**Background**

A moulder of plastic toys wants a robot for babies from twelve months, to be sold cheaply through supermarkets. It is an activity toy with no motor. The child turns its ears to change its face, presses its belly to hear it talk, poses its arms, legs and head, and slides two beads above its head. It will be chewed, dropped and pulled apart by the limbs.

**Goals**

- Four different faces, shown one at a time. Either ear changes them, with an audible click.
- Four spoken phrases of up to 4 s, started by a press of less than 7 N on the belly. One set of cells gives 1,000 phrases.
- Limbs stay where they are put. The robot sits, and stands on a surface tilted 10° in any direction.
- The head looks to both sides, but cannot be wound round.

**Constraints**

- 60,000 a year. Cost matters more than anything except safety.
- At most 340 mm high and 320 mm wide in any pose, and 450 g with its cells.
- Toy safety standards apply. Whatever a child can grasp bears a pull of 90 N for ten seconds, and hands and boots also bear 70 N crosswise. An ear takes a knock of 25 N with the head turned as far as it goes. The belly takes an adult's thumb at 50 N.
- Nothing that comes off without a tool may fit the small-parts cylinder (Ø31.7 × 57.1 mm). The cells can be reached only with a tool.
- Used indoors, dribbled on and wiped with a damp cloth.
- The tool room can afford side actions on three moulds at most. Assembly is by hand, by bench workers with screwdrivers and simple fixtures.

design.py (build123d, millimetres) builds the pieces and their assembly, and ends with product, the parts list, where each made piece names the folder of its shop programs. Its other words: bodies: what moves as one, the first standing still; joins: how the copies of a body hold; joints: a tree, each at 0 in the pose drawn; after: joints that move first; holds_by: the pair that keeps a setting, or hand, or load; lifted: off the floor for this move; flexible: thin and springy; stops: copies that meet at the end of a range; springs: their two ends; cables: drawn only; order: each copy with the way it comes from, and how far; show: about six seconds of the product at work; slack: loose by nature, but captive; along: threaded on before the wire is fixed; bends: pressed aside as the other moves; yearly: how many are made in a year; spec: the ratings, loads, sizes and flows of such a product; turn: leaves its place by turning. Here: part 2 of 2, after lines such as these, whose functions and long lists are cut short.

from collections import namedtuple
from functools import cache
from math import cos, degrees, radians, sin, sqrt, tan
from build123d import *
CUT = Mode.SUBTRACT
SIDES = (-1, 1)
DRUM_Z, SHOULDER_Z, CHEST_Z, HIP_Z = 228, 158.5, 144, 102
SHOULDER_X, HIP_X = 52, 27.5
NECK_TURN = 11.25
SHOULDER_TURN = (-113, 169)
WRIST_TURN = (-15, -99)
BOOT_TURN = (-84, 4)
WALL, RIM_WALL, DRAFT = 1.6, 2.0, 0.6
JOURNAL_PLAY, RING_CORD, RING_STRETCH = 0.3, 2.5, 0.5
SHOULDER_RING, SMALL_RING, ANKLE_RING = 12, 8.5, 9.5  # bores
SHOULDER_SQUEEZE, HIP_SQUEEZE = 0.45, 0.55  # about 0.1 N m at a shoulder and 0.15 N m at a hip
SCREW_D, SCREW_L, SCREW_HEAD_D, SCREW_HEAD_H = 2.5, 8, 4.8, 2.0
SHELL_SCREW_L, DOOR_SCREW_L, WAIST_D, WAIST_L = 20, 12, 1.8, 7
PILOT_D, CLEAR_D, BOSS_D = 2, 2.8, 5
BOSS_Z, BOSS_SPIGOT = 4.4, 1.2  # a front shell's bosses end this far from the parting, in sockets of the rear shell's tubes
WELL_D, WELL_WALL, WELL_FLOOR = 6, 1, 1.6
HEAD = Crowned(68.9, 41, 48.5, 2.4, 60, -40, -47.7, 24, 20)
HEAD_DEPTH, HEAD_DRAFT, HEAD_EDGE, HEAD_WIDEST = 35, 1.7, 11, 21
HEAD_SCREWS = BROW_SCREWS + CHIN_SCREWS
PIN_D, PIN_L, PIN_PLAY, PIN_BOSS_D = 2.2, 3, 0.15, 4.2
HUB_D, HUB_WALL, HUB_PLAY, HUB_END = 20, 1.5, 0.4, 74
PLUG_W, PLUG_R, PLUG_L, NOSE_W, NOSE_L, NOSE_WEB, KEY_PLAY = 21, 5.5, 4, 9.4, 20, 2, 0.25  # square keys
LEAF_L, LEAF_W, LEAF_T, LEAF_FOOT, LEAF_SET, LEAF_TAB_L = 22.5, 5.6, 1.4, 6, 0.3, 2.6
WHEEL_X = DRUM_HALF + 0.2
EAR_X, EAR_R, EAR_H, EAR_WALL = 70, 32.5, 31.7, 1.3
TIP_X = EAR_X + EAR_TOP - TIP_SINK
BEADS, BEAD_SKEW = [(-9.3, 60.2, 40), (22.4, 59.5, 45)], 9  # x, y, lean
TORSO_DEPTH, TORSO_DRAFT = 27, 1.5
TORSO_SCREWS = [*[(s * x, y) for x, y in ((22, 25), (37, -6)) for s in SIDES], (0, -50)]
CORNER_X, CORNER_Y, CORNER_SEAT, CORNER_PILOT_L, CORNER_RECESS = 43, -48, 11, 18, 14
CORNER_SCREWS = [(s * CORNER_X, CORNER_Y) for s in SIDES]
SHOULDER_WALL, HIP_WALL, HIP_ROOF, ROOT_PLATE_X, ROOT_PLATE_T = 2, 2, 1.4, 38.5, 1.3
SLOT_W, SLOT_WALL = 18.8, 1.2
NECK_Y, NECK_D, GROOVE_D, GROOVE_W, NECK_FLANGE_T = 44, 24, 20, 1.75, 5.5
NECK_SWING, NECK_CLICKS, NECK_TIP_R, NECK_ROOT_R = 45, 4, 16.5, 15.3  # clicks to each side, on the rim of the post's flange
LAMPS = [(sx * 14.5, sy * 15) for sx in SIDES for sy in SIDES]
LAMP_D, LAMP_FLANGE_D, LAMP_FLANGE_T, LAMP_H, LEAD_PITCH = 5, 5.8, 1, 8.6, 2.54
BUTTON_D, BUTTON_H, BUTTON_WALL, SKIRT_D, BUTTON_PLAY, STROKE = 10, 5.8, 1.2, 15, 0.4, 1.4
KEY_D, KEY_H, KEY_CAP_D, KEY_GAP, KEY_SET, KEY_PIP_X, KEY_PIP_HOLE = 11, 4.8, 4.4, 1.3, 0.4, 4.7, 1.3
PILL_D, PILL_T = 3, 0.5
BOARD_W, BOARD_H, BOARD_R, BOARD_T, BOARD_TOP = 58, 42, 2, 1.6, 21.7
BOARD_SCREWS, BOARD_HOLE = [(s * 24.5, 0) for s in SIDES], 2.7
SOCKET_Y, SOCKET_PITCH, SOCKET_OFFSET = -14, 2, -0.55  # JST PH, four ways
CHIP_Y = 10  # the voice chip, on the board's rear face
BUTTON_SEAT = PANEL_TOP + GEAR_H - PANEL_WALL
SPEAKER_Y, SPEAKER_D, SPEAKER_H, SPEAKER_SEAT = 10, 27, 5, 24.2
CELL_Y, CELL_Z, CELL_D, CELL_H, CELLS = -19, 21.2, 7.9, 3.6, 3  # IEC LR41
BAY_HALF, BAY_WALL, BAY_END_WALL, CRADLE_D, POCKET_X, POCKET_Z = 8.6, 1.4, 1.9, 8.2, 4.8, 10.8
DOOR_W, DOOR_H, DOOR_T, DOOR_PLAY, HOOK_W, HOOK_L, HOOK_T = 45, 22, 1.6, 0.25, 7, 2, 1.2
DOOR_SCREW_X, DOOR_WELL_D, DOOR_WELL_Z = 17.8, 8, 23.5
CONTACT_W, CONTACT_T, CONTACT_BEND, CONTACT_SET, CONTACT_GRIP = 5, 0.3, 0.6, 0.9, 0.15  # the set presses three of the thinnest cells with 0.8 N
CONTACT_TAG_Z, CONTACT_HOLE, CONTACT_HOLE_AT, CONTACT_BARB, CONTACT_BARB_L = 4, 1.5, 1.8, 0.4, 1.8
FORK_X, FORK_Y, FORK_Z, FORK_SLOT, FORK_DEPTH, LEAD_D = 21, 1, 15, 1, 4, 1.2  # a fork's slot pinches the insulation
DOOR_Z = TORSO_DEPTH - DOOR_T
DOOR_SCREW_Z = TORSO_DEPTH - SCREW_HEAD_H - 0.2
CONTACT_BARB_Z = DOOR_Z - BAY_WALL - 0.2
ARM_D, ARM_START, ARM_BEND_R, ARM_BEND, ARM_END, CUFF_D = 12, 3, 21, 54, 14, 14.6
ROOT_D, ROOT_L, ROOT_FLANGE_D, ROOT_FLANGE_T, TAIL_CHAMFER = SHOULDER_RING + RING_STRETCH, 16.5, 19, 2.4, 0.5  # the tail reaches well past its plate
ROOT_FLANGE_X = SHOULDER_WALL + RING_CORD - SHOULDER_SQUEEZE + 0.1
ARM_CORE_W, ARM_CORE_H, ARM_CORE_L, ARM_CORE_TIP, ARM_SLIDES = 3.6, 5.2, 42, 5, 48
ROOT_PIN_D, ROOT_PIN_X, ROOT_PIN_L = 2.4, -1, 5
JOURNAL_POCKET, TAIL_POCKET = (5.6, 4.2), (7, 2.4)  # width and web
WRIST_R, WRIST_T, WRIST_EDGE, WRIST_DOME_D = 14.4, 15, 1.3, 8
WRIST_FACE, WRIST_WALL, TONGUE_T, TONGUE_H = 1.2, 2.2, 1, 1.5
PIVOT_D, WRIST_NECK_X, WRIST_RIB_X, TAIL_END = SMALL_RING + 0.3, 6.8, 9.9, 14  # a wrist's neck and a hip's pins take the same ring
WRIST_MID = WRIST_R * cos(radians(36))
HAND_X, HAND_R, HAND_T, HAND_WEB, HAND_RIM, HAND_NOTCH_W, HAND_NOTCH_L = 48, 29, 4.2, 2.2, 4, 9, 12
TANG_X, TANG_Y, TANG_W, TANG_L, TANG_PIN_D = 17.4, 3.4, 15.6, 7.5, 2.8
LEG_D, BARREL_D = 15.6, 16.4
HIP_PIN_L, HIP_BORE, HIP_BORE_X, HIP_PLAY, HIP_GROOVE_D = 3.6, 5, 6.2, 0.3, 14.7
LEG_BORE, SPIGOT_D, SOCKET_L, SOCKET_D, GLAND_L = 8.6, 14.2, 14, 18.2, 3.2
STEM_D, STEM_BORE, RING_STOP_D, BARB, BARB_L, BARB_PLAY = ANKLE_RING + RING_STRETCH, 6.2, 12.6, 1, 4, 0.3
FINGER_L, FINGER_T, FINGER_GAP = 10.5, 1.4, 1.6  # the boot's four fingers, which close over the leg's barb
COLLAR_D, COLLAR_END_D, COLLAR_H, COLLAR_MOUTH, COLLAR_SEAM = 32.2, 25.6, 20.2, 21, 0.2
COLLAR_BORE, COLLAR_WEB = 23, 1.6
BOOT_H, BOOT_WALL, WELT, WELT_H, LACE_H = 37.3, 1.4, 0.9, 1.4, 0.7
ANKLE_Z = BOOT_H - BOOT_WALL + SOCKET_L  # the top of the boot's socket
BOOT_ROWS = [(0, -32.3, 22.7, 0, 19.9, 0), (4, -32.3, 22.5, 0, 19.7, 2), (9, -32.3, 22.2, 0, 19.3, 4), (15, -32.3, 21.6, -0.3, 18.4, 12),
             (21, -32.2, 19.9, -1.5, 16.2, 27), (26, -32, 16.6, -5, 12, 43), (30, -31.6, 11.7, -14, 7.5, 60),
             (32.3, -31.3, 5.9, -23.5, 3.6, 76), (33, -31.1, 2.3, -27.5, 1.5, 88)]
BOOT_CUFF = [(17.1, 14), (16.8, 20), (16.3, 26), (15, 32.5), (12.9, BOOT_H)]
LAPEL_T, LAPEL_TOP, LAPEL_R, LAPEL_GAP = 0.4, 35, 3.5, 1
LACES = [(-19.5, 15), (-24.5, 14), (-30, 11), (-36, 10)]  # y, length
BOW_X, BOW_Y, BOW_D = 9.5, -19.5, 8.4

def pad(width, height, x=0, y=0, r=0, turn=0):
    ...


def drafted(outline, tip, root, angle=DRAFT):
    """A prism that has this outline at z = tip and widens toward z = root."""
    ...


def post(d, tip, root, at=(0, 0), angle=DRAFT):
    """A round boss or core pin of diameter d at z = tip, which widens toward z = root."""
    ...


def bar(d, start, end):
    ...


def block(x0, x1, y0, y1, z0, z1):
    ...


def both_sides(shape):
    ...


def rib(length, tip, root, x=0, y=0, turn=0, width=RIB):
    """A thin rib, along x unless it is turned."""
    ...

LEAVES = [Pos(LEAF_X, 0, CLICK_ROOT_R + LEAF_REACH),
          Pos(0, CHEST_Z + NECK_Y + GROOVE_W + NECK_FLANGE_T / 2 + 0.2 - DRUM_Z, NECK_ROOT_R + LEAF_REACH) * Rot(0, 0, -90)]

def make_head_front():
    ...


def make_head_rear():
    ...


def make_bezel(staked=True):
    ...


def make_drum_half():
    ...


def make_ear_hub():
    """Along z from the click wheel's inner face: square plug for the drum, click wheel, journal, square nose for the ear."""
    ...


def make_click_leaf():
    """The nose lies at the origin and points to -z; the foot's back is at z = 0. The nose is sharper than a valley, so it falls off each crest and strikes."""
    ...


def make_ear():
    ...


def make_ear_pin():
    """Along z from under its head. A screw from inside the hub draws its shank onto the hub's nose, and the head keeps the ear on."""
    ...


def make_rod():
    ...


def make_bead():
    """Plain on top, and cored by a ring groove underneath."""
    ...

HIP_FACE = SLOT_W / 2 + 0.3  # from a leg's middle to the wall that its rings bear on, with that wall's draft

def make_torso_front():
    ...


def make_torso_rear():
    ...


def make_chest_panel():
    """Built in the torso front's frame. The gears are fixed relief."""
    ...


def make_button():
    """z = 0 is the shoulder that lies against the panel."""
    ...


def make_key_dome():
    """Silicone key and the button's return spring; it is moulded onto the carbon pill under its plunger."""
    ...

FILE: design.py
def make_board():
    """Underside at z = 0; the lamps and the key are on top."""
    with BuildPart() as part:
        with BuildSketch():
            RectangleRounded(BOARD_W, BOARD_H, BOARD_R)
            with Locations(*BOARD_SCREWS):
                Circle(BOARD_HOLE / 2, mode=CUT)
            with Locations(*[(s * KEY_PIP_X, 0) for s in SIDES]):
                Circle(KEY_PIP_HOLE / 2, mode=CUT)
            with Locations(*LAMPS):
                with GridLocations(LEAD_PITCH, 0, 2, 1):
                    Circle(0.45, mode=CUT)
            with Locations((0, SOCKET_Y)):
                with GridLocations(SOCKET_PITCH, 0, 4, 1):
                    Circle(0.375, mode=CUT)
        extrude(amount=BOARD_T)
    return part.part


def make_cell_door():
    """Built in the torso rear's frame, about the cells' middle."""
    edge, hook_top = -DOOR_W / 2, TORSO_DEPTH - WALL - 0.2
    with BuildPart() as part:
        extrude(Pos(0, 0, DOOR_Z) * pad(DOOR_W, DOOR_H, r=2), DOOR_T, taper=2)
        add(post(DOOR_WELL_D, DOOR_WELL_Z, DOOR_Z, (DOOR_SCREW_X, 0), 2))
        add(block(edge, edge + 2, -HOOK_W / 2, HOOK_W / 2, hook_top - HOOK_T, DOOR_Z))
        add(block(edge - HOOK_L, edge + 1, -HOOK_W / 2, HOOK_W / 2, hook_top - HOOK_T, hook_top))
        chamfer(part.edges().group_by(Axis.X)[0].sort_by(Axis.Z)[-1], 0.5)
        add(post(SCREW_HEAD_D + 0.5, DOOR_SCREW_Z, TORSO_DEPTH, (DOOR_SCREW_X, 0), 2), mode=CUT)
        add(post(PILOT_D, TORSO_DEPTH, DOOR_WELL_Z, (DOOR_SCREW_X, 0), 0), mode=CUT)  # the screw's thread winds through once, and its waist stays here
    return part.part


# The contact's middle line, from the solder tag over the bay's end wall, down its pocket and up again to the nose and its lead-in
TAG_X, JAW_X = BAY_HALF + BAY_END_WALL + CONTACT_T / 2 - CONTACT_GRIP, BAY_HALF - CONTACT_T / 2 + CONTACT_GRIP
CONTACT_NOSE_X, CONTACT_LOW = CELLS * CELL_H / 2 - CONTACT_SET + CONTACT_T / 2 - 0.05, POCKET_Z + 0.5
CONTACT_LINE = [(TAG_X, CONTACT_TAG_Z), (TAG_X, DOOR_Z - 0.25), (JAW_X, DOOR_Z - 0.25), (JAW_X - 0.2, CONTACT_LOW), (JAW_X - 2, CONTACT_LOW),
                (CONTACT_NOSE_X, CELL_Z), (CONTACT_NOSE_X + 2, CELL_Z + 3.2)]


def make_contact():
    with BuildPart() as part:
        with BuildLine(Plane.XZ) as line:
            FilletPolyline(*CONTACT_LINE, radius=CONTACT_BEND + CONTACT_T / 2)
        with BuildSketch(Plane((TAG_X, 0, CONTACT_TAG_Z))):
            Rectangle(CONTACT_T, CONTACT_W)
        sweep(path=line.line)
        with BuildSketch(Plane.YZ.offset(TAG_X)):  # barbs that catch under the floor of the door's recess
            half = CONTACT_W / 2
            Polygon((-half, CONTACT_BARB_Z - CONTACT_BARB_L), (half, CONTACT_BARB_Z - CONTACT_BARB_L), (half + CONTACT_BARB, CONTACT_BARB_Z),
                    (-half - CONTACT_BARB, CONTACT_BARB_Z), align=None)
        extrude(amount=CONTACT_T / 2, both=True)
        add(bar(CONTACT_HOLE, (BAY_HALF + 0.5, 0, CONTACT_TAG_Z + CONTACT_HOLE_AT), (BAY_HALF + 3, 0, CONTACT_TAG_Z + CONTACT_HOLE_AT)), mode=CUT)
    return part.part


# Limbs

# An arm leaves the shoulder's face along +x and bends toward +y. WRIST is the middle of the wrist block's near face.
BEND_END = Pos(ARM_START + ARM_BEND_R * sin(radians(ARM_BEND)), ARM_BEND_R * (1 - cos(radians(ARM_BEND)))) * Rot(0, 0, ARM_BEND)
WRIST = BEND_END * Pos(ARM_END, 0)


def arm_cores(beyond=1):
    """What two opposed slides core out: a long bore from the wrist, slim in the plane that the arm bends in, and a slanting pin hole from the root."""
    wrist = Plane(WRIST * Pos(WRIST_RIB_X, -0.6) * Rot(0, 0, ARM_SLIDES - ARM_BEND) * Rot(0, 90, 0))
    root, mouth = Plane(Pos(ROOT_PIN_X, 0) * Rot(0, 0, ARM_SLIDES) * Rot(0, 90, 0)), TAIL_END - WRIST_RIB_X
    with BuildPart() as bore:
        add(drafted(pad(ARM_CORE_H, ARM_CORE_W, r=1.5), mouth - ARM_CORE_L, mouth + beyond))
        with BuildSketch(Plane.XY.offset(mouth - ARM_CORE_L)):
            RectangleRounded(ARM_CORE_H, ARM_CORE_W, 1.5)
        with BuildSketch(Plane.XY.offset(mouth - ARM_CORE_L - ARM_CORE_TIP)):  # a chisel point, which keeps off the bend's outer wall
            with Locations((0, ARM_CORE_W / 2 - 0.7)):
                RectangleRounded(ARM_CORE_H - 0.8, 1.2, 0.5)
        loft()
    return wrist * bore.part, root * post(ROOT_PIN_D, ROOT_PIN_L, -ROOT_FLANGE_D - beyond)


def make_arm():
    r, root, neck, collar = ARM_D / 2, ROOT_D / 2, PIVOT_D / 2, WRIST_RIB_X + WALL + 0.1
    flange, back = -ROOT_FLANGE_X, -ROOT_FLANGE_X - ROOT_FLANGE_T
    with BuildPart() as wrist_end:
        with BuildSketch():  # whole through the wrist's near wall, then the ring's neck and the collar
            Polygon((-ARM_END, 0), (-ARM_END, r), (WRIST_NECK_X - 0.8, r), (WRIST_NECK_X, neck), (collar, neck), (collar + 0.1, r),
                    (TAIL_END - 0.6, r), (TAIL_END - 0.1, r - 0.5), (TAIL_END, 0), align=None)
        revolve(axis=Axis.X)
    with BuildPart() as part:
        with BuildSketch() as profile:
            Polygon((-ROOT_L, 0), (0.2 - ROOT_L, root - TAIL_CHAMFER), (0.2 - ROOT_L + TAIL_CHAMFER, root), (back, root),
                    (back + 0.15, ROOT_FLANGE_D / 2), (flange - 0.1, ROOT_FLANGE_D / 2), (flange + 0.05, root),
                    (0, root), (0.05, CUFF_D / 2), (1.6, CUFF_D / 2), (ARM_START, r), (ARM_START, 0), align=None)
            fillet(profile.vertices().filter_by_position(Axis.Y, root + 0.5, ROOT_FLANGE_D), 0.5)
        revolve(axis=Axis.X)
        revolve(part.faces().sort_by(Axis.X)[-1], Axis((ARM_START, ARM_BEND_R, 0), (0, 0, 1)), ARM_BEND)
        add(WRIST * wrist_end.part)
        add(arm_cores(), mode=CUT)
        # Pockets that core journal and tail; they leave the two flanks whole, which carry the bending
        add([drafted(pad(start - end - 0.4, width, (start + end) / 2, 0, 1), s * web / 2, s * ROOT_D, 1) for s in SIDES
             for start, end, (width, web) in ((0, flange, JOURNAL_POCKET), (back, ROOT_PLATE_X - SHOULDER_X + 0.8, TAIL_POCKET))], mode=CUT)
    return part.part


def pentagon(inset=0):
    with BuildSketch() as outline:
        with Locations((WRIST_MID, 0)):
            RegularPolygon(WRIST_R - inset / cos(radians(36)), 5)
        fillet(outline.vertices(), max(2 - inset, 0.5))
    return outline.sketch


def tang_outline(play=0):
    return pad(TANG_L + 2 * play, TANG_W + 2 * play, TAIL_END + 0.3 + TANG_L / 2, 0, 1.5 + play)


def wrist_openings(extra=0):
    """For the arm and its neck, and for the hand's tang, web and rim."""
    with BuildPart() as slot:
        with Locations((HAND_X, 0)):
            Cylinder(HAND_R + 0.25 + extra, HAND_T + 0.25 + extra)
            Cylinder(HAND_R - HAND_RIM - 1 - extra, 2 * HAND_T, mode=CUT)
            Cylinder(HAND_R - 1, HAND_WEB + 0.25 + extra)
        extrude(tang_outline(0.15 + extra), (HAND_T + 0.25 + extra) / 2, both=True)
    return [bar(ARM_D + JOURNAL_PLAY + extra, (-1, 0, 0), (WRIST_WALL + 1, 0, 0)),
            bar(PIVOT_D + JOURNAL_PLAY + extra, (WRIST_RIB_X - 1, 0, 0), (TAIL_END - 1, 0, 0)), slot.part]


def wrist_tongue(rebate=False):
    """The lap along one side of the seam, or its rebate along the other."""
    play, side = 0.05 * rebate, -1 if rebate else 1
    with BuildPart() as lap:
        with BuildSketch():
            add(pentagon(WRIST_WALL - TONGUE_T - play))
            add(pentagon(WRIST_WALL + 2 * play), mode=CUT)
            Rectangle(4 * WRIST_R, ARM_D + 1.2 - 4 * play, mode=CUT)
            with Locations((TAIL_END + WRIST_R, 0)):
                Rectangle(2 * WRIST_R, TANG_W + 2 - 4 * play, mode=CUT)
            split(bisect_by=Plane.ZX, keep=Keep.BOTTOM if rebate else Keep.TOP)
        extrude(amount=TONGUE_H + 3 * play, dir=(0, 0, -side))
    return lap.part


def make_wrist_half():
    """Two of these are cemented over the arm's collar and the hand's tang; their faces squeeze the ring on the arm's neck."""
    top, dome_r, tang = WRIST_T / 2, 6, HAND_T / 2 + 0.1
    with BuildPart() as ribs:  # behind the arm's collar and under the tang's heel
        add([drafted(pad(width, 2 * WRIST_R, x + width / 2), 0, top) for x, width in ((WRIST_RIB_X, WALL), (TAIL_END + 0.6, WRIST_FACE))])
        extrude(pentagon(WRIST_WALL / 2), top - WRIST_FACE / 2, mode=Mode.INTERSECT)
    with BuildPart() as part:
        extrude(pentagon(), top, taper=1)
        fillet(part.edges().group_by(Axis.Z)[-1], WRIST_EDGE)
        with Locations((WRIST_MID, 0, top - sqrt(dome_r ** 2 - (WRIST_DOME_D / 2) ** 2))):
            Sphere(dome_r, arc_size1=35, align=None)
        extrude(pentagon(WRIST_WALL), top - WRIST_FACE, taper=1, mode=CUT)
        add(ribs.part)
        add(wrist_openings(), mode=CUT)
        # Pin and socket for the tang
        add([post(d, tang, top - 1, (TANG_X, s * TANG_Y)) for s, d in zip(SIDES, (TANG_PIN_D + 3.2, TANG_PIN_D + 0.8))])
        add(post(TANG_PIN_D - 0.05, -HAND_T / 2 - PIN_L, tang, (TANG_X, TANG_Y), 0.3))
        chamfer(part.edges().group_by(Axis.Z)[0], 0.3)
        add(post(TANG_PIN_D + PIN_PLAY / 2, top - WRIST_FACE, 0, (TANG_X, -TANG_Y)), mode=CUT)
        add(wrist_tongue())
        add(wrist_tongue(rebate=True), mode=CUT)
    return part.part


def make_hand():
    with BuildSketch() as outline:
        with Locations((HAND_X, 0)):
            Circle(HAND_R)
        with Locations((HAND_X + HAND_R, 0)):
            Rectangle(2 * HAND_NOTCH_L, HAND_NOTCH_W, mode=CUT)
        fillet(outline.vertices(), 2.4)
    with BuildSketch() as palm:
        with Locations((HAND_X, 0)):
            Circle(HAND_R - HAND_RIM - 0.6)
        with Locations((HAND_X + HAND_R, 0)):
            RectangleRounded(2 * (HAND_NOTCH_L + HAND_RIM + 0.6), HAND_NOTCH_W + 2 * (HAND_RIM + 0.6), 6, mode=CUT)
        fillet(palm.vertices().group_by(Axis.X)[-1], 1.5)
    with BuildPart() as part:
        extrude(outline.sketch, HAND_T / 2, both=True)
        fillet(part.edges().group_by(Axis.Z)[0] + part.edges().group_by(Axis.Z)[-1], 1.6)
        add([drafted(palm.sketch, s * HAND_WEB / 2, s * HAND_T / 2, 40) for s in SIDES], mode=CUT)
        with BuildSketch():  # tang
            add(tang_outline())
            with Locations(*[(TANG_X, s * TANG_Y) for s in SIDES]):
                Circle(TANG_PIN_D / 2 + 0.1, mode=CUT)
        extrude(amount=HAND_T / 2, both=True, taper=1)
    return part.part


LEG_L = HIP_Z - ANKLE_Z - COLLAR_WEB
HIP_GROOVE_X = HIP_FACE - RING_CORD + HIP_SQUEEZE
SPIGOT_L = SOCKET_L - GLAND_L
SPIGOT_END_D = SPIGOT_D - 2 * SPIGOT_L * tan(radians(DRAFT))
GLAND_Z = -LEG_L - COLLAR_WEB - SPIGOT_L

LEG_END = GLAND_Z - GLAND_L - FINGER_L - BARB_PLAY - BARB_L


def leg_hollow(beyond=1):
    """The bore is cored from the hip, inside the torso, and the leg's lower end stays shut."""
    top, step = BARREL_D / 2 + beyond, GLAND_Z + 3
    with BuildPart() as bore:
        with BuildSketch(Plane.XZ):
            Polygon((0, LEG_END + 2), (STEM_BORE / 2 - 0.8, LEG_END + 2), (STEM_BORE / 2 - 0.2, LEG_END + 3), (STEM_BORE / 2, step - 2), (LEG_BORE / 2, step),
                    (LEG_BORE / 2 + (top - step) * tan(radians(DRAFT)), top), (0, top), align=None)
        revolve(axis=Axis.Z)
    return bore.part


def make_leg():
    """The hip's axis is x; the leg hangs down z."""
    half, tip, catch = SLOT_W / 2, SLOT_W / 2 + HIP_PIN_L - HIP_PLAY, LEG_END + BARB_L
    spigot, end, stem, stop = SPIGOT_D / 2, SPIGOT_END_D / 2, STEM_D / 2, GLAND_Z - GLAND_L
    with BuildPart() as groove:  # for a friction ring
        with BuildSketch(Plane.YZ.offset(half)):
            Circle(HIP_GROOVE_D / 2)
            Circle(PIVOT_D / 2, mode=CUT)
        extrude(amount=HIP_GROOVE_X - half, taper=1)
    with BuildPart() as part:
        with BuildSketch(Plane.XZ):  # spigot, the ring's groove, stem and barb
            Polygon((0, 0), (LEG_D / 2, 0), (LEG_D / 2, -LEG_L), (spigot, -LEG_L - 0.05), (spigot, -LEG_L - COLLAR_WEB), (end, GLAND_Z + 0.4), (end - 0.4, GLAND_Z + 0.1),
                    (stem, GLAND_Z), (stem, stop + 0.05), (RING_STOP_D / 2, stop), (RING_STOP_D / 2, stop - 0.6), (stem, stop - 3),
                    (stem, catch + 0.05), (stem + BARB, catch), (stem + BARB, catch - 1), (stem - 0.6, LEG_END + 0.2), (0, LEG_END), align=None)
        revolve(axis=Axis.Z)
        with BuildSketch():
            Polygon((0, 0), (tip, 0), (tip, PIVOT_D / 2 - 0.4), (tip - 0.7, PIVOT_D / 2 - 0.04), (half, PIVOT_D / 2), (half, BARREL_D / 2),
                    (0, BARREL_D / 2 + 0.15), align=None)
            mirror(about=Plane.YZ)
        revolve(axis=Axis.X)
        add(both_sides(groove.part), mode=CUT)
        add(both_sides(Plane.YZ * post(HIP_BORE, HIP_BORE_X, tip)), mode=CUT)
        add(leg_hollow(), mode=CUT)
    return part.part


def make_collar():
    """Its web lies between the leg's shoulder and the boot's socket."""
    r, end, half, mouth, bore = COLLAR_D / 2, COLLAR_END_D / 2, COLLAR_H / 2, COLLAR_MOUTH / 2, COLLAR_BORE / 2
    web, hole = ANKLE_Z - BOOT_H - half, (SPIGOT_D + JOURNAL_PLAY) / 2
    with BuildPart() as part:
        with BuildSketch(Plane.XZ) as profile:
            with BuildLine():
                Line((r, 0), (r - COLLAR_SEAM, 0))
                SagittaArc((r - COLLAR_SEAM, 0), (end, half), -0.65)
                Polyline((end, half), (mouth, half), (mouth - 0.1, web + COLLAR_WEB), (hole, web + COLLAR_WEB),
                         (hole, web), (bore, web), (bore + 0.2, -half), (end, -half))
                SagittaArc((end, -half), (r, 0), -0.65)
            make_face()
            fillet(profile.vertices().group_by(Axis.Y)[-1], 0.8)
        revolve(axis=Axis.Z)
    return part.part


def footprint(toe_y, toe_r, heel_y, heel_r):
    """A round toe and a round heel, with a slight waist between them."""
    span = heel_y - toe_y
    waist = 2.6 * span
    along = (span ** 2 + (toe_r + waist) ** 2 - (heel_r + waist) ** 2) / (2 * span)
    centre = Vector(sqrt((toe_r + waist) ** 2 - along ** 2), toe_y + along)
    toe, heel = (Vector(0, y) + (centre - Vector(0, y)).normalized() * r for y, r in ((toe_y, toe_r), (heel_y, heel_r)))
    with BuildSketch() as outline:
        with BuildLine():
            ThreePointArc((-toe.X, toe.Y), (0, toe_y - toe_r), toe)
            RadiusArc(toe, heel, waist)
            ThreePointArc(heel, (0, heel_y + heel_r), (-heel.X, heel.Y))
            RadiusArc((-heel.X, heel.Y), (-toe.X, toe.Y), waist)
        make_face()
    return outline.sketch


@cache
def foot(inset=0):
    with BuildPart() as body:
        for z, toe_y, toe_r, heel_y, heel_r, slope in BOOT_ROWS:
            step = inset * cos(radians(slope))
            with BuildSketch(Plane.XY.offset(z - inset * sin(radians(slope)))):
                add(footprint(toe_y, toe_r - step, heel_y, heel_r - step))
        loft()
    return body.part


@cache
def boot_cuff(inset=0):
    line = [(r - inset, min(z, BOOT_H - inset)) for r, z in BOOT_CUFF]
    with BuildPart() as body:
        with BuildSketch(Plane.YZ):
            with BuildLine():
                Spline(*line)
                Polyline(line[-1], (0, line[-1][1]), (0, line[0][1]), line[0])
            make_face()
        revolve(axis=Axis.Z)
    return body.part


def ankle_bore(wall=0):
    """The socket's bore, which closes in along the fingers; with a wall, their outside."""
    roof, r = ANKLE_Z - SOCKET_L, (SPIGOT_D + JOURNAL_PLAY) / 2 + wall
    low, tip = r - SOCKET_L * tan(radians(DRAFT)), STEM_D / 2 + 0.2 + wall
    with BuildPart() as bore:
        with BuildSketch(Plane.XZ):
            Polygon((0, roof - FINGER_L), (tip, roof - FINGER_L), (low, roof), (r, ANKLE_Z - 1.5), (r + 0.5, ANKLE_Z), (0, ANKLE_Z), align=None)
        revolve(axis=Axis.Z)
    return bore.part


def make_boot():
    """Open underneath; the ankle's axis is z and the toe points to -y."""
    (_, toe_y, toe_r, heel_y, heel_r, _), roof = BOOT_ROWS[0], BOOT_H - BOOT_WALL
    with BuildPart() as laces:
        with BuildSketch(Plane.XY.offset(BOOT_H)):
            with Locations(*[(s * BOW_X, BOW_Y) for s in SIDES]):
                Ellipse(BOW_D / 2 - 0.8, BOW_D / 2)
                Ellipse(BOW_D / 2 - 2.1, BOW_D / 2 - 1.3, mode=CUT)
            for y, length in LACES:
                with Locations((0, y)):
                    SlotOverall(length, 1.6)
        extrude(amount=-BOOT_H / 2)
        add(Pos(0, 0, LACE_H) * foot(), mode=Mode.INTERSECT)
    with BuildPart() as lapels:  # a raised collar round the cuff, open in front
        with BuildSketch(Plane.XZ):
            with Locations(*[(s * (LAPEL_GAP + BOOT_H) / 2, LAPEL_TOP / 2) for s in SIDES]):
                RectangleRounded(BOOT_H, LAPEL_TOP, LAPEL_R)
        extrude(amount=BOOT_H)
        add(block(-BOOT_H, BOOT_H, 0, BOOT_H, 0, LAPEL_TOP))
        add(boot_cuff(-LAPEL_T), mode=Mode.INTERSECT)
    with BuildPart() as room:
        add(foot(BOOT_WALL))
        add(boot_cuff(BOOT_WALL))
        add(ankle_bore(FINGER_T), mode=CUT)
    with BuildPart() as part:
        add(foot())
        add(boot_cuff())
        add(lapels.part)
        add(laces.part)
        add(post(SOCKET_D, ANKLE_Z, BOOT_H))
        add([rib(COLLAR_BORE - 0.5, BOOT_H + 6, BOOT_H, turn=turn) for turn in (45, -45)])  # ribs that centre the collar
        add(drafted(footprint(toe_y, toe_r + WELT - 0.3, heel_y, heel_r + WELT - 0.3), WELT_H, 0, 12))
        add(room.part, mode=CUT)
        add(ankle_bore(), mode=CUT)
        add([drafted(pad(SOCKET_D, FINGER_GAP, turn=turn), roof - 0.3, roof - FINGER_L - 1, 1) for turn in (0, 90)], mode=CUT)
    return part.part


# Bought parts

def make_screw(length=SCREW_L, captive=False):
    r = SCREW_D / 2
    shank = [(r, -WAIST_L), (WAIST_D / 2, -WAIST_L), (WAIST_D / 2, 0)] if captive else [(r, 0)]
    with BuildPart() as part:
        with BuildSketch(Plane.XZ):
            Polygon((0, -length), (0.25, -length), (r, (1 if captive else 2) - length), *shank, (SCREW_HEAD_D / 2, 0), (SCREW_HEAD_D / 2, 1.1), (1.65, SCREW_HEAD_H),
                    (0, SCREW_HEAD_H), align=None)
        revolve(axis=Axis.Z)
        with BuildSketch(Plane.XY.offset(SCREW_HEAD_H)):
            Rectangle(2.6, 0.6)
            Rectangle(0.6, 2.6)
        extrude(amount=-1.2, mode=CUT)
    return part.part


def make_ring(bore):  # a metric O-ring
    with BuildPart() as part:
        Torus((bore + RING_CORD) / 2, RING_CORD / 2)
    return part.part


def make_pill():  # conductive rubber, which bridges the board's two combs
    with BuildPart() as part:
        Cylinder(PILL_D / 2, PILL_T, align=(Align.CENTER, Align.CENTER, Align.MIN))
    return part.part


def make_lamp():
    with BuildPart() as part:
        Cylinder(LAMP_D / 2, LAMP_H, align=(Align.CENTER, Align.CENTER, Align.MIN))
        fillet(part.edges().sort_by(Axis.Z)[-1], LAMP_D / 2 - 0.05)
        Cylinder(LAMP_FLANGE_D / 2, LAMP_FLANGE_T, align=(Align.CENTER, Align.CENTER, Align.MIN))
        with GridLocations(LEAD_PITCH, 0, 2, 1):
            Cylinder(0.35, 4, align=(Align.CENTER, Align.CENTER, Align.MAX))
    return part.part


def make_speaker():
    """Its rim lies on z = 0 and its magnet points to -z."""
    r = SPEAKER_D / 2
    with BuildPart() as part:
        with BuildSketch(Plane.XZ):
            Polygon((0, -0.8), (4, -1.6), (r - 1.5, -0.3), (r - 1.5, 0), (r, 0), (r, -2.2), (7, -2.8), (7, -SPEAKER_H), (0, -SPEAKER_H), align=None)
        revolve(axis=Axis.Z)
        add(both_sides(block(1.5, 4.5, -11.5, -8.5, -3.2, -2.2)))
    return part.part


def make_cell():
    with BuildPart() as part:
        Cylinder(CELL_D / 2, CELL_H - 0.3, align=(Align.CENTER, Align.CENTER, Align.MIN))
        fillet(part.edges().filter_by(GeomType.CIRCLE), 0.3)
        Cylinder(3, CELL_H, align=(Align.CENTER, Align.CENTER, Align.MIN))
    return part.part


def make_chip():  # SOP-8
    with BuildPart() as part:
        add(block(-2.45, 2.45, -1.95, 1.95, 0.1, 1.7))
        with GridLocations(1.27, 4.9, 4, 2):
            Box(0.4, 1.2, 0.9, align=(Align.CENTER, Align.CENTER, Align.MIN))
    return part.part


def make_socket():  # JST B4B-PH-K
    with BuildPart() as part:
        with Locations((0, SOCKET_OFFSET)):
            add(block(-4.95, 4.95, -2.25, 2.25, 0, 6))
            add([block(-4.45, 4.45, -1.75, 1.75, 1.15, 6), block(-2.5, 2.5, 1, 2.25, 2, 6)], mode=CUT)
        with GridLocations(SOCKET_PITCH, 0, 4, 1):
            Cylinder(0.3, 3.4, align=(Align.CENTER, Align.CENTER, Align.MAX))
    return part.part


def make_plug():  # JST PHR-4
    with BuildPart() as part:
        with Locations((0, SOCKET_OFFSET)):
            add([block(-4.47, 4.47, -1.75, 1.75, 1.15, 6), block(-2.4, 2.4, 1, 2.25, 2.2, 6), block(-4.9, 4.9, -2.25, 2.25, 6, 8)])
    return part.part


# Places

UPRIGHT, ABOUT = Rot(90, 0, 0), Rot(0, 180, 0)
FRONT = Pos(0, 0, CHEST_Z) * UPRIGHT
BACK = FRONT * ABOUT
FACE = Pos(0, 0, DRUM_Z) * Rot(0, 0, NECK_TURN) * UPRIGHT
NAPE = FACE * ABOUT
BOARD = FRONT * Pos(0, 0, BOARD_TOP - BOARD_T)
SOCKET = BOARD * Pos(0, SOCKET_Y) * ABOUT
BAY = BACK * Pos(0, CELL_Y)
EARS = [FACE * Rot(0, 90 * s, 0) for s in SIDES]
BEAD_PLACES = [FACE * Pos(x, y) * Rot(0, 0, -lean) * Rot(BEAD_SKEW - 90, 0, 0) for x, y, lean in BEADS]
ARMS = [Pos(s * SHOULDER_X, 0, SHOULDER_Z) * Rot(0, 0, 90 - 90 * s) * Rot(turn, 0, 0) for s, turn in zip(SIDES, SHOULDER_TURN)]
HANDS = [arm * WRIST * Rot(turn, 0, 0) for arm, turn in zip(ARMS, WRIST_TURN)]
BOOTS = [Pos(s * HIP_X, 0, 0) * Rot(0, 0, turn) for s, turn in zip(SIDES, BOOT_TURN)]
HIPS = [Pos(s * HIP_X, 0, HIP_Z) for s in SIDES]
ALONG_X = Rot(0, 90, 0)

if __name__ == "__main__":
    screw, bead, ear_pin, wrist_half = make_screw(), make_bead(), make_ear_pin(), make_wrist_half()
    drum_half, hub, ear, arm, hand = make_drum_half(), make_ear_hub(), make_ear(), make_arm(), make_hand()
    leg, collar, boot, lamp, cell, contact = make_leg(), make_collar(), make_boot(), make_lamp(), make_cell(), make_contact()
    shoulder_ring, small_ring, ankle_ring = make_ring(SHOULDER_RING), make_ring(SMALL_RING), make_ring(ANKLE_RING)
    leaf, shell_screw = make_click_leaf(), make_screw(SHELL_SCREW_L)
    assembly = Compound(children=[
        FRONT * make_torso_front(),  # Torso front-1
        BACK * make_torso_rear(),  # Torso rear-1
        FRONT * make_chest_panel(),  # Chest panel-1
        FRONT * Pos(0, 0, BUTTON_SEAT) * make_button(),  # Button-1
        FRONT * Pos(0, 0, BOARD_TOP) * make_key_dome(),  # Key dome-1
        FRONT * Pos(0, 0, BOARD_TOP + KEY_GAP) * make_pill(),  # Carbon pill-1
        BOARD * make_board(),  # Voice board-1
        *[FRONT * Pos(x, y, BOARD_TOP) * lamp for x, y in LAMPS],  # Lamp
        BOARD * Pos(0, CHIP_Y) * ABOUT * make_chip(),  # Voice chip-1
        SOCKET * make_socket(),  # Socket-1
        SOCKET * make_plug(),  # Plug-1
        BACK * Pos(0, SPEAKER_Y, SPEAKER_SEAT) * make_speaker(),  # Speaker-1
        *[BAY * Rot(0, 0, turn) * contact for turn in (0, 180)],  # Contact
        *[BAY * Pos((k - CELLS / 2) * CELL_H, 0, CELL_Z) * Rot(0, 90, 0) * cell for k in range(CELLS)],  # Cell
        BAY * make_cell_door(),  # Cell door-1
        BAY * Pos(DOOR_SCREW_X, 0, DOOR_SCREW_Z) * make_screw(DOOR_SCREW_L, captive=True),  # Door screw-1
        FACE * make_head_front(),  # Head front-1
        NAPE * make_head_rear(),  # Head rear-1
        FACE * Pos(0, 0, HEAD_DEPTH) * make_bezel(),  # Bezel-1
        *[FACE * Rot(turn, 0, 0) * drum_half for turn in (-45, 135)],  # Drum half
        *[place * Pos(0, 0, WHEEL_X) * hub for place in EARS],  # Ear hub
        *[place * Pos(0, 0, EAR_X) * ear for place in EARS],  # Ear
        EARS[0] * Pos(0, 0, TIP_X) * ear_pin,  # Yellow ear pin-1
        EARS[1] * Pos(0, 0, TIP_X) * ear_pin,  # Grey ear pin-1
        *[NAPE * seat * leaf for seat in LEAVES],  # Click leaf
        FACE * make_rod(),  # Wavy rod-1
        BEAD_PLACES[0] * bead,  # Yellow bead-1
        BEAD_PLACES[1] * bead,  # Red bead-1
        *[place * arm for place in ARMS],  # Arm
        *[place * Rot(turn, 0, 0) * wrist_half for place in HANDS for turn in (0, 180)],  # Wrist half
        *[place * hand for place in HANDS],  # Hand
        *[place * leg for place in HIPS],  # Leg
        *[place * Pos(0, 0, BOOT_H + COLLAR_H / 2) * collar for place in BOOTS],  # Ankle collar
        *[place * boot for place in BOOTS],  # Boot
        *[place * Pos((RING_CORD - SHOULDER_SQUEEZE) / 2 - ROOT_FLANGE_X, 0) * ALONG_X * shoulder_ring for place in ARMS],  # Shoulder ring
        *[place * Pos((WRIST_NECK_X + WRIST_RIB_X) / 2, 0) * ALONG_X * small_ring for place in HANDS],  # Small ring
        *[place * Pos(s * (HIP_GROOVE_X + HIP_FACE) / 2, 0) * ALONG_X * small_ring for place in HIPS for s in SIDES],  # Small ring
        *[place * Pos(0, 0, GLAND_Z - GLAND_L / 2) * ankle_ring for place in HIPS],  # Ankle ring
        *[BACK * Pos(*at, WELL_FLOOR - BOSS_Z) * shell_screw for at in TORSO_SCREWS],  # Shell screw
        *[BACK * Pos(*at, CORNER_SEAT) * shell_screw for at in CORNER_SCREWS],  # Shell screw
        *[NAPE * Pos(*at, WELL_FLOOR - BOSS_Z) * shell_screw for at in HEAD_SCREWS],  # Shell screw
        *[BOARD * Pos(*at) * ABOUT * screw for at in BOARD_SCREWS],  # Screw
        *[NAPE * seat * Pos(0, LEAF_L, -LEAF_T) * ABOUT * screw for seat in LEAVES],  # Screw
        *[place * Pos(0, 0, HUB_END + NOSE_L - NOSE_WEB) * ABOUT * screw for place in EARS],  # Screw
    ])

WHITE, TEAL, RED, ORANGE, YELLOW, GREY, PALE = (f"#{c} plastic" for c in ("f1f1f4", "14a9b4", "c8202a", "ee7022", "f8c42c", "6a6d72", "aeb4b6"))


def moulded(folder, material, finish, **more):
    return {"folder": folder, "material": material, "finish": finish, **more}


def copies(piece, first, last):
    return [f"{piece}-{n}" for n in range(first, last + 1)]


def spot(place, *point):
    return [round(v, 3) for v in (place * Pos(*point or (0, 0, 0))).position]


def way(place, *direction):
    return [round(v, 5) for v in (place * Pos(*direction)).position - place.position]


def put(*names, way=None, travel=80):
    return {"put": list(names), "from": way, "travel": travel} if way else {"put": list(names)}


def stretched(ring):
    # A closed rubber ring is stretched over a flange and let go in its groove
    return {"put": [ring], "in_place": "opened"}


def lead(colour, way_number, *points):
    """A lead from one way of the plug through points of the torso rear's frame."""
    start = [way_number * SOCKET_PITCH, SOCKET_Y, BOARD_T + 8 - BOARD_TOP]
    return {"d": LEAD_D, "finish": f"{colour} plastic", "through": [["torso", spot(BACK, *start), BEHIND], *[["torso", spot(BACK, *p)] for p in points]]}


def coil(r):
    """A lead's slack: loose turns between the board and the back."""
    steps = int(8 * COIL_TURNS)
    return [(COIL_X + r * sin(radians(45 * k)), COIL_Y - r * cos(radians(45 * k)), COIL_Z + COIL_PITCH * k / 8) for k in range(steps + 1)]


AHEAD, BEHIND, UP, DOWN = [0, -1, 0], [0, 1, 0], [0, 0, 1], [0, 0, -1]
LIMBS = [(1, "left"), (2, "right")]
NECK_RANGE = [s * NECK_SWING - NECK_TURN for s in SIDES]
HIP_SWING = 93.5
# Each lead has 170 mm or more from plug to fork, so that the torso's halves lie side by side while it is plugged in; shut, it lies in a coil
COIL_X, COIL_Y, COIL_Z, COIL_PITCH, COIL_TURNS = 17, 3, -5, 6, 2.25
CELL_LEAD = [(7, -11.5, -6), *coil(11), (27, 9.5, 11), (23.5, 12, 15), *[(FORK_X, FORK_Y + y, FORK_Z + 1.8) for y in (7, 2, -2)],
             (20, -7, 12), (17, -14, 7), (TAG_X + 4, CELL_Y, CONTACT_TAG_Z + CONTACT_HOLE_AT), (TAG_X + 0.1, CELL_Y, CONTACT_TAG_Z + CONTACT_HOLE_AT)]
SPEAKER_LEAD = [(3, -11, -6), (10, -7, -5), *coil(9), (24.5, 9, 10), (20, 13, 12), (17.5, 12, 16.5), *[(FORK_X, FORK_Y + y, FORK_Z + 3.2) for y in (6, 2, -2)],
                (17.5, -5, 17.5), (10, -4.5, 15.5), (4, -2.5, 16.5), (3, SPEAKER_Y - 10, SPEAKER_SEAT - 3.2)]
BEAD_ARCS = {"yellow": (3, 55, 90), "red": (30.5, 54, 55)}

product = {
    "name": "Roby activity robot",
    "yearly": 60000,
    "pieces": {
        "Torso front": moulded("torso_front", "ABS", WHITE),
        "Torso rear": moulded("torso_rear", "ABS", WHITE),
        "Chest panel": moulded("chest_panel", "ABS", TEAL),
        "Button": moulded("button", "ABS", RED),
        "Key dome": moulded("key_dome", "silicone", "grey rubber"),
        "Cell door": moulded("cell_door", "ABS", WHITE),
        "Head front": moulded("head_front", "ABS", WHITE),
        "Head rear": moulded("head_rear", "ABS", WHITE),
        "Bezel": moulded("bezel", "ABS", TEAL, set=True),
        "Drum half": moulded("drum_half", "ABS", "#e5a22e plastic"),
        "Ear hub": moulded("ear_hub", "PA6", PALE),
        "Ear": moulded("ear", "PP", TEAL),
        "Yellow ear pin": moulded("ear_pin", "ABS", "#e6d26a plastic"),
        "Grey ear pin": moulded("ear_pin", "ABS", PALE),
        "Click leaf": moulded("click_leaf", "acetal (POM)", WHITE, flexible=True),
        "Wavy rod": moulded("wavy_rod", "acetal (POM)", ORANGE),
        "Yellow bead": moulded("bead", "PP", YELLOW),
        "Red bead": moulded("bead", "PP", RED),
        "Arm": moulded("arm", "acetal (POM)", ORANGE),
        "Wrist half": moulded("wrist_half", "ABS", GREY),
        "Hand": moulded("hand", "PP", RED),
        "Leg": moulded("leg", "PP", ORANGE),
        "Ankle collar": moulded("ankle_collar", "ABS", GREY),
        "Boot": moulded("boot", "PP", RED),
        "Voice board": {"folder": "voice_board", "material": "FR4", "finish": "green"},
        "Contact": {"folder": "contact", "material": "phosphor bronze", "finish": "nickel", "flexible": True},
        "Voice chip": {"bought": "one-time programmable voice chip SOP-8, 20 s, 2.4 to 5.5 V, PWM speaker output", "material": "FR4", "finish": "black plastic", "grams": 0.08},
        "Lamp": {"bought": "LED 5", "finish": "#1c2a2a plastic"},
        "Speaker": {"bought": "film speaker 27 mm 100 ohm 0.25 W", "material": "mild steel S235", "finish": "zinc steel", "grams": 4.5},
        "Cell": {"bought": "alkaline button cell LR41 1.5 V", "material": "steel DC01", "finish": "nickel", "grams": 0.6},
        "Socket": {"bought": "JST PH socket B4B-PH-K", "material": "PA6", "finish": "white plastic", "grams": 0.2},
        "Plug": {"bought": "JST PH plug PHR-4", "material": "PA6", "finish": "white plastic", "grams": 0.2},
        "Carbon pill": {"bought": "conductive carbon keypad pill 3 x 0.5", "material": "silicone", "finish": "black rubber", "grams": 0.005},
        **{name: {"bought": f"ORING {bore}x{RING_CORD}", "material": "silicone"}
           for name, bore in (("Shoulder ring", SHOULDER_RING), ("Small ring", SMALL_RING), ("Ankle ring", ANKLE_RING))},
        "Screw": {"bought": f"TAPPING {SCREW_D}x{SCREW_L}"},
        "Shell screw": {"bought": f"TAPPING {SCREW_D}x{SHELL_SCREW_L}"},
        "Door screw": {"bought": "captive tapping screw 2.5 x 12, waisted shank", "material": "cold-heading steel C10C", "finish": "zinc steel", "grams": 0.5,
                       "threads": [{"male": True, "d": SCREW_D, "pitch": -1.1, "from": [0, 0, -WAIST_L], "to": [0, 0, -DOOR_SCREW_L]}]},
    },
    "bodies": {
        "torso": ["Torso front-1", "Torso rear-1"],
        "button": ["Button-1"],
        "head": ["Head front-1", "Head rear-1", "Bezel-1", *copies("Click leaf", 1, 2), "Wavy rod-1", *copies("Shell screw", 8, 11), *copies("Screw", 3, 4)],
        "drum": [*copies("Drum half", 1, 2), *copies("Ear hub", 1, 2), *copies("Ear", 1, 2), "Yellow ear pin-1", "Grey ear pin-1",
                 *copies("Screw", 5, 6)],
        "yellow bead": ["Yellow bead-1"],
        "red bead": ["Red bead-1"],
        **{f"{side} arm": [f"Arm-{n}", f"Shoulder ring-{n}", f"Small ring-{n}"] for n, side in LIMBS},
        **{f"{side} hand": [f"Hand-{n}", *copies("Wrist half", 2 * n - 1, 2 * n)] for n, side in LIMBS},
        **{f"{side} leg": [f"Leg-{n}", *copies("Small ring", 2 * n + 1, 2 * n + 2), f"Ankle ring-{n}"] for n, side in LIMBS},
        **{f"{side} boot": [f"Boot-{n}", f"Ankle collar-{n}"] for n, side in LIMBS},
    },
    "joins": [
        ["Bezel-1", "Head front-1", "stake"],
        ["Drum half-1", "Drum half-2", "glue"],
        ["Wrist half-1", "Wrist half-2", "glue"],
        ["Wrist half-3", "Wrist half-4", "glue"],
        ["Speaker-1", "Torso rear-1", "glue"],
        ["Key dome-1", "Carbon pill-1", "overmould"],
        ["Voice chip-1", "Voice board-1", "solder"],
        ["Socket-1", "Voice board-1", "solder"],
        ["Plug-1", "Socket-1", "press"],  # the connector's own friction lock, which comes apart by hand
        *[[lamp, "Voice board-1", "solder"] for lamp in copies("Lamp", 1, 4)],
        *[[contact, "Torso rear-1", "clamp"] for contact in copies("Contact", 1, 2)],  # each grips the bay's end wall, and its barbs keep it down
        *[[f"Leg-{n}", f"Boot-{n}", "snap"] for n, _ in LIMBS],
    ],
    "joints": [
        {"name": "neck", "type": "hinge", "on": "torso", "moves": "head", "at": [0, 0, CHEST_Z + NECK_Y + GROOVE_W / 2], "axis": [0, 0, 1],
         "range": NECK_RANGE, "holds_by": ["Click leaf-2", "Torso rear-1"]},
        {"name": "ears", "type": "hinge", "on": "head", "moves": "drum", "at": spot(FACE), "axis": way(FACE, 1, 0, 0), "holds_by": ["Click leaf-1", "Ear hub-1"]},
        {"name": "belly", "type": "slide", "on": "torso", "moves": "button", "at": spot(FRONT, 0, 0, BUTTON_SEAT), "axis": [0, 1, 0], "range": [0, STROKE]},
        *[{"name": f"{colour} bead", "type": "hinge", "on": "head", "moves": f"{colour} bead", "at": spot(FACE, x, y), "axis": way(FACE, 0, 0, -1), "range": [0, angle],
           "slack": True, **({"after": {"red bead": BEAD_ARCS["red"][2]}} if colour == "yellow" else {})} for colour, (x, y, angle) in BEAD_ARCS.items()],
        # An arm goes all round once the head is turned, so that the hand passes the ear.
        *[{"name": f"{side} shoulder", "type": "hinge", "on": "torso", "moves": f"{side} arm", "at": spot(ARMS[n - 1]), "axis": [1, 0, 0],
           "after": {"neck": NECK_RANGE[1]}, "holds_by": [f"Shoulder ring-{n}", "Torso front-1"]} for n, side in LIMBS],
        *[{"name": f"{side} wrist", "type": "hinge", "on": f"{side} arm", "moves": f"{side} hand", "at": spot(HANDS[n - 1]), "axis": way(HANDS[n - 1], 1, 0, 0),
           "holds_by": [f"Small ring-{n}", f"Wrist half-{2 * n}"]} for n, side in LIMBS],
        # Bolt upright the toy tips over its heels at 7.8 degrees; with the hips set 6 to 10 degrees forward it stands at 10 degrees every way.
        *[{"name": f"{side} hip", "type": "hinge", "on": "torso", "moves": f"{side} leg", "at": [SIDES[n - 1] * HIP_X, 0, HIP_Z], "axis": [-1, 0, 0],
           "range": [0, HIP_SWING], "lifted": True, "holds_by": [f"Small ring-{2 * n + 2}", "Torso front-1"]} for n, side in LIMBS],
        # A boot goes all round once the other leg is swung out of its way.
        *[{"name": f"{side} ankle", "type": "hinge", "on": f"{side} leg", "moves": f"{side} boot", "at": [SIDES[n - 1] * HIP_X, 0, ANKLE_Z], "axis": [0, 0, 1],
           "after": {f"{LIMBS[2 - n][1]} hip": 90}, "lifted": True, "holds_by": [f"Ankle ring-{n}", f"Boot-{n}"]} for n, side in LIMBS],
    ],
    "stops": [
        *[{"joint": "neck", "at": end, "between": ["Torso rear-1", "Head rear-1"]} for end in NECK_RANGE],
        {"joint": "belly", "at": 0, "between": ["Button-1", "Chest panel-1"]},
        {"joint": "belly", "at": STROKE, "between": ["Button-1", "Voice board-1"]},
        *[{"joint": f"{side} hip", "at": at, "between": [f"Leg-{n}", shell]} for n, side in LIMBS for at, shell in ((0, "Torso rear-1"), (HIP_SWING, "Torso front-1"))],
    ],
    "bends": [["Click leaf-1", "Ear hub-1"], ["Click leaf-2", "Torso rear-1"]],
    "springs": [{"copy": "Key dome-1", "from": ["torso", spot(FRONT, 0, 0, BOARD_TOP)], "to": ["button", spot(FRONT, 0, 0, BOARD_TOP + KEY_H - KEY_SET)]}],
    # One rail: three LR41 cells in series, 4.5 V, about 15 mA while a phrase plays, 45 mA at its peaks and a few microamps asleep. There is no motor, brake or encoder.
    # Contacts -> red and black leads -> plug ways 1 and 4 -> guard diode -> voice chip. The chip's two PWM pins -> ways 2 and 3 -> white leads -> speaker.
    # The speaker has 100 ohms and each lamp takes under 2 mA, so that half-spent cells (3.9 V, 45 ohms) still hold the chip above its 2.4 V.
    # The cells' own resistance keeps a short circuit to a few tenths of an ampere, so there is no fuse.
    # The key dome's carbon pill closes the chip's trigger on the board itself, and the chip's lamp output feeds the four lamps. No lead crosses a joint.
    "cables": [
        *[lead(colour, 1.5 * s, *[(s * x, y, z) for x, y, z in CELL_LEAD]) for colour, s in zip(("red", "black"), SIDES)],
        *[lead("white", s / 2, *[(s * x, y, z) for x, y, z in SPEAKER_LEAD]) for s in SIDES],
    ],
    "order": [
        {"group": "key", "steps": [put("Carbon pill-1"), put("Key dome-1", way=AHEAD)]},
        {"group": "board", "steps": [put("Voice board-1"), put("Voice chip-1", way=BEHIND), put(*copies("Lamp", 1, 4), way=AHEAD), put("Socket-1", way=BEHIND),
                                     put("@key", way=AHEAD)]},
        *[{"group": f"{side} arm", "steps": [put(f"Arm-{n}"), stretched(f"Shoulder ring-{n}"), stretched(f"Small ring-{n}"),
                                            put(f"Wrist half-{2 * n - 1}", way=way(HANDS[n - 1], 0, 0, 1)),
                                            *[put(piece, way=way(HANDS[n - 1], 0, 0, -1)) for piece in (f"Hand-{n}", f"Wrist half-{2 * n}")]]} for n, side in LIMBS],
        *[{"group": f"{side} leg", "steps": [put(f"Leg-{n}"), put(f"Ankle collar-{n}", way=DOWN), stretched(f"Ankle ring-{n}"), put(f"Boot-{n}", way=DOWN),
                                            *[put(f"Small ring-{2 * n + k}", way=[s, 0, 0], travel=20) for k, s in enumerate(SIDES, 1)]]} for n, side in LIMBS],
        {"group": "back", "steps": [put("Torso rear-1"), put("Speaker-1", way=AHEAD), put(*copies("Contact", 1, 2), way=BEHIND)]},
        {"group": "face", "steps": [put("Head front-1"), put("Bezel-1", way=way(FACE, 0, 0, 1))]},
        {"group": "nape", "steps": [put("Head rear-1"), *[put(*pieces, way=way(FACE, 0, 0, 1)) for pieces in (copies("Click leaf", 1, 2), copies("Screw", 3, 4))]]},
        *[{"group": f"{side} ear", "steps": [put(f"Ear hub-{n}"), *[put(piece, way=way(EARS[n - 1], 0, 0, 1)) for piece in (f"Ear-{n}", f"{colour} ear pin-1")],
                                            put(f"Screw-{4 + n}", way=way(EARS[n - 1], 0, 0, -1))]} for (n, side), colour in zip(LIMBS, ("Yellow", "Grey"))],
        {"group": "drum", "steps": [put("Drum half-1"),
                                    *[put(piece, way=way(FACE, 0, -sqrt(0.5), -sqrt(0.5))) for piece in ("@left ear", "@right ear", "Drum half-2")]]},
        {"group": "antenna", "steps": [put("Wavy rod-1"), {"put": ["Yellow bead-1"], "along": "Wavy rod-1"}, {"put": ["Red bead-1"], "along": "Wavy rod-1"}]},
        put("Torso front-1"),
        put("Chest panel-1", way=AHEAD),
        put("Button-1", way=BEHIND),
        put("@board", way=BEHIND),

        put(*copies("Screw", 1, 2), way=BEHIND),
        *[put(f"@{side} {limb}", way=BEHIND, travel=110) for limb in ("arm", "leg") for _, side in LIMBS],
        put("Plug-1", way=BEHIND),  # its leads are soldered to speaker and contacts already, and the back lies beside the front
        put("@back", way=BEHIND),
        put(*copies("Shell screw", 1, 7), way=BEHIND),
        put("@face", way=way(FACE, 0, 0, 1)),
        put("@drum", way=way(NAPE, 0, 0, 1)),
        put("@antenna", way=way(NAPE, 0, 0, 1)),
        put("@nape", way=way(NAPE, 0, 0, 1)),
        put(*copies("Shell screw", 8, 11), way=way(NAPE, 0, 0, 1)),
        *[put(cell, way=BEHIND) for cell in ("Cell-1", "Cell-3", "Cell-2")],
        {"put": ["Cell door-1"], "turn": {"at": spot(BAY, -DOOR_W / 2, 0, TORSO_DEPTH - WALL), "axis": way(BAY, 0, -1, 0), "angle": 20},
         "from": way(BAY, cos(radians(20)), 0, sin(radians(20))), "travel": 30},
        put("Door screw-1", way=BEHIND),
    ],
    "show": [
        {"move": {"belly": STROKE}, "seconds": 0.3},
        {"light": True, "move": {"belly": 0, "neck": -35, "left shoulder": -80, "right shoulder": 70}, "seconds": 1},
        {"move": {"ears": 360, "neck": 20, "left wrist": 90, "right wrist": 90, "red bead": 55}, "seconds": 2},
        {"move": {"neck": 0, "left shoulder": 0, "right shoulder": 0, "right hip": 60, "right ankle": 30, "yellow bead": 90}, "seconds": 1.1},
        {"move": {"right hip": 0, "right ankle": 0, "left hip": 50, "left ankle": 50, "yellow bead": 0}, "seconds": 1.1},
        {"light": False, "move": {"left hip": 0, "left ankle": 0, "left wrist": 0, "right wrist": 0, "red bead": 0}, "seconds": 1},
    ],
    # The loads are the toy standards' pull of 90 N and crosswise pull of 70 N, a knock of 25 N on an ear against the neck's stop, and an adult's thumb on the belly.
    "spec": {"size": [None, None, 300], "grams": 385, "volts": 4.5,
             "loads": [{"joint": "neck", "newton_metres": 2.6},
                       {"on": "Hand-2", "newtons": 90, "way": way(HANDS[1], 1, 0, 0), "at": spot(HANDS[1], HAND_X, 0)},
                       {"on": "Ear-2", "newtons": 90, "way": way(EARS[1], 0, 0, 1), "at": spot(EARS[1], 0, 0, TIP_X)},
                       {"on": "Boot-2", "newtons": 90, "way": [0, 0, -1], "at": spot(BOOTS[1], 0, 0, BOOT_H)},
                       {"on": "Head front-1", "newtons": 90, "way": UP, "at": spot(FACE, 0, HEAD.top_crown, 1)},
                       *[{"on": "Wavy rod-1", "newtons": 90, "way": way(FACE, *to), "at": spot(FACE, 0, 70)} for to in ((0, 1, 0), (0, 0, 1))],
                       {"on": "Hand-1", "newtons": 70, "way": way(HANDS[0], 0, 0, 1), "at": spot(HANDS[0], HAND_X, 0)},
                       {"on": "Boot-1", "newtons": 70, "way": [-1, 0, 0], "at": spot(BOOTS[0], 0, 0, BOOT_CUFF[0][1])},
                       {"joint": "belly", "newtons": 50}]},
}
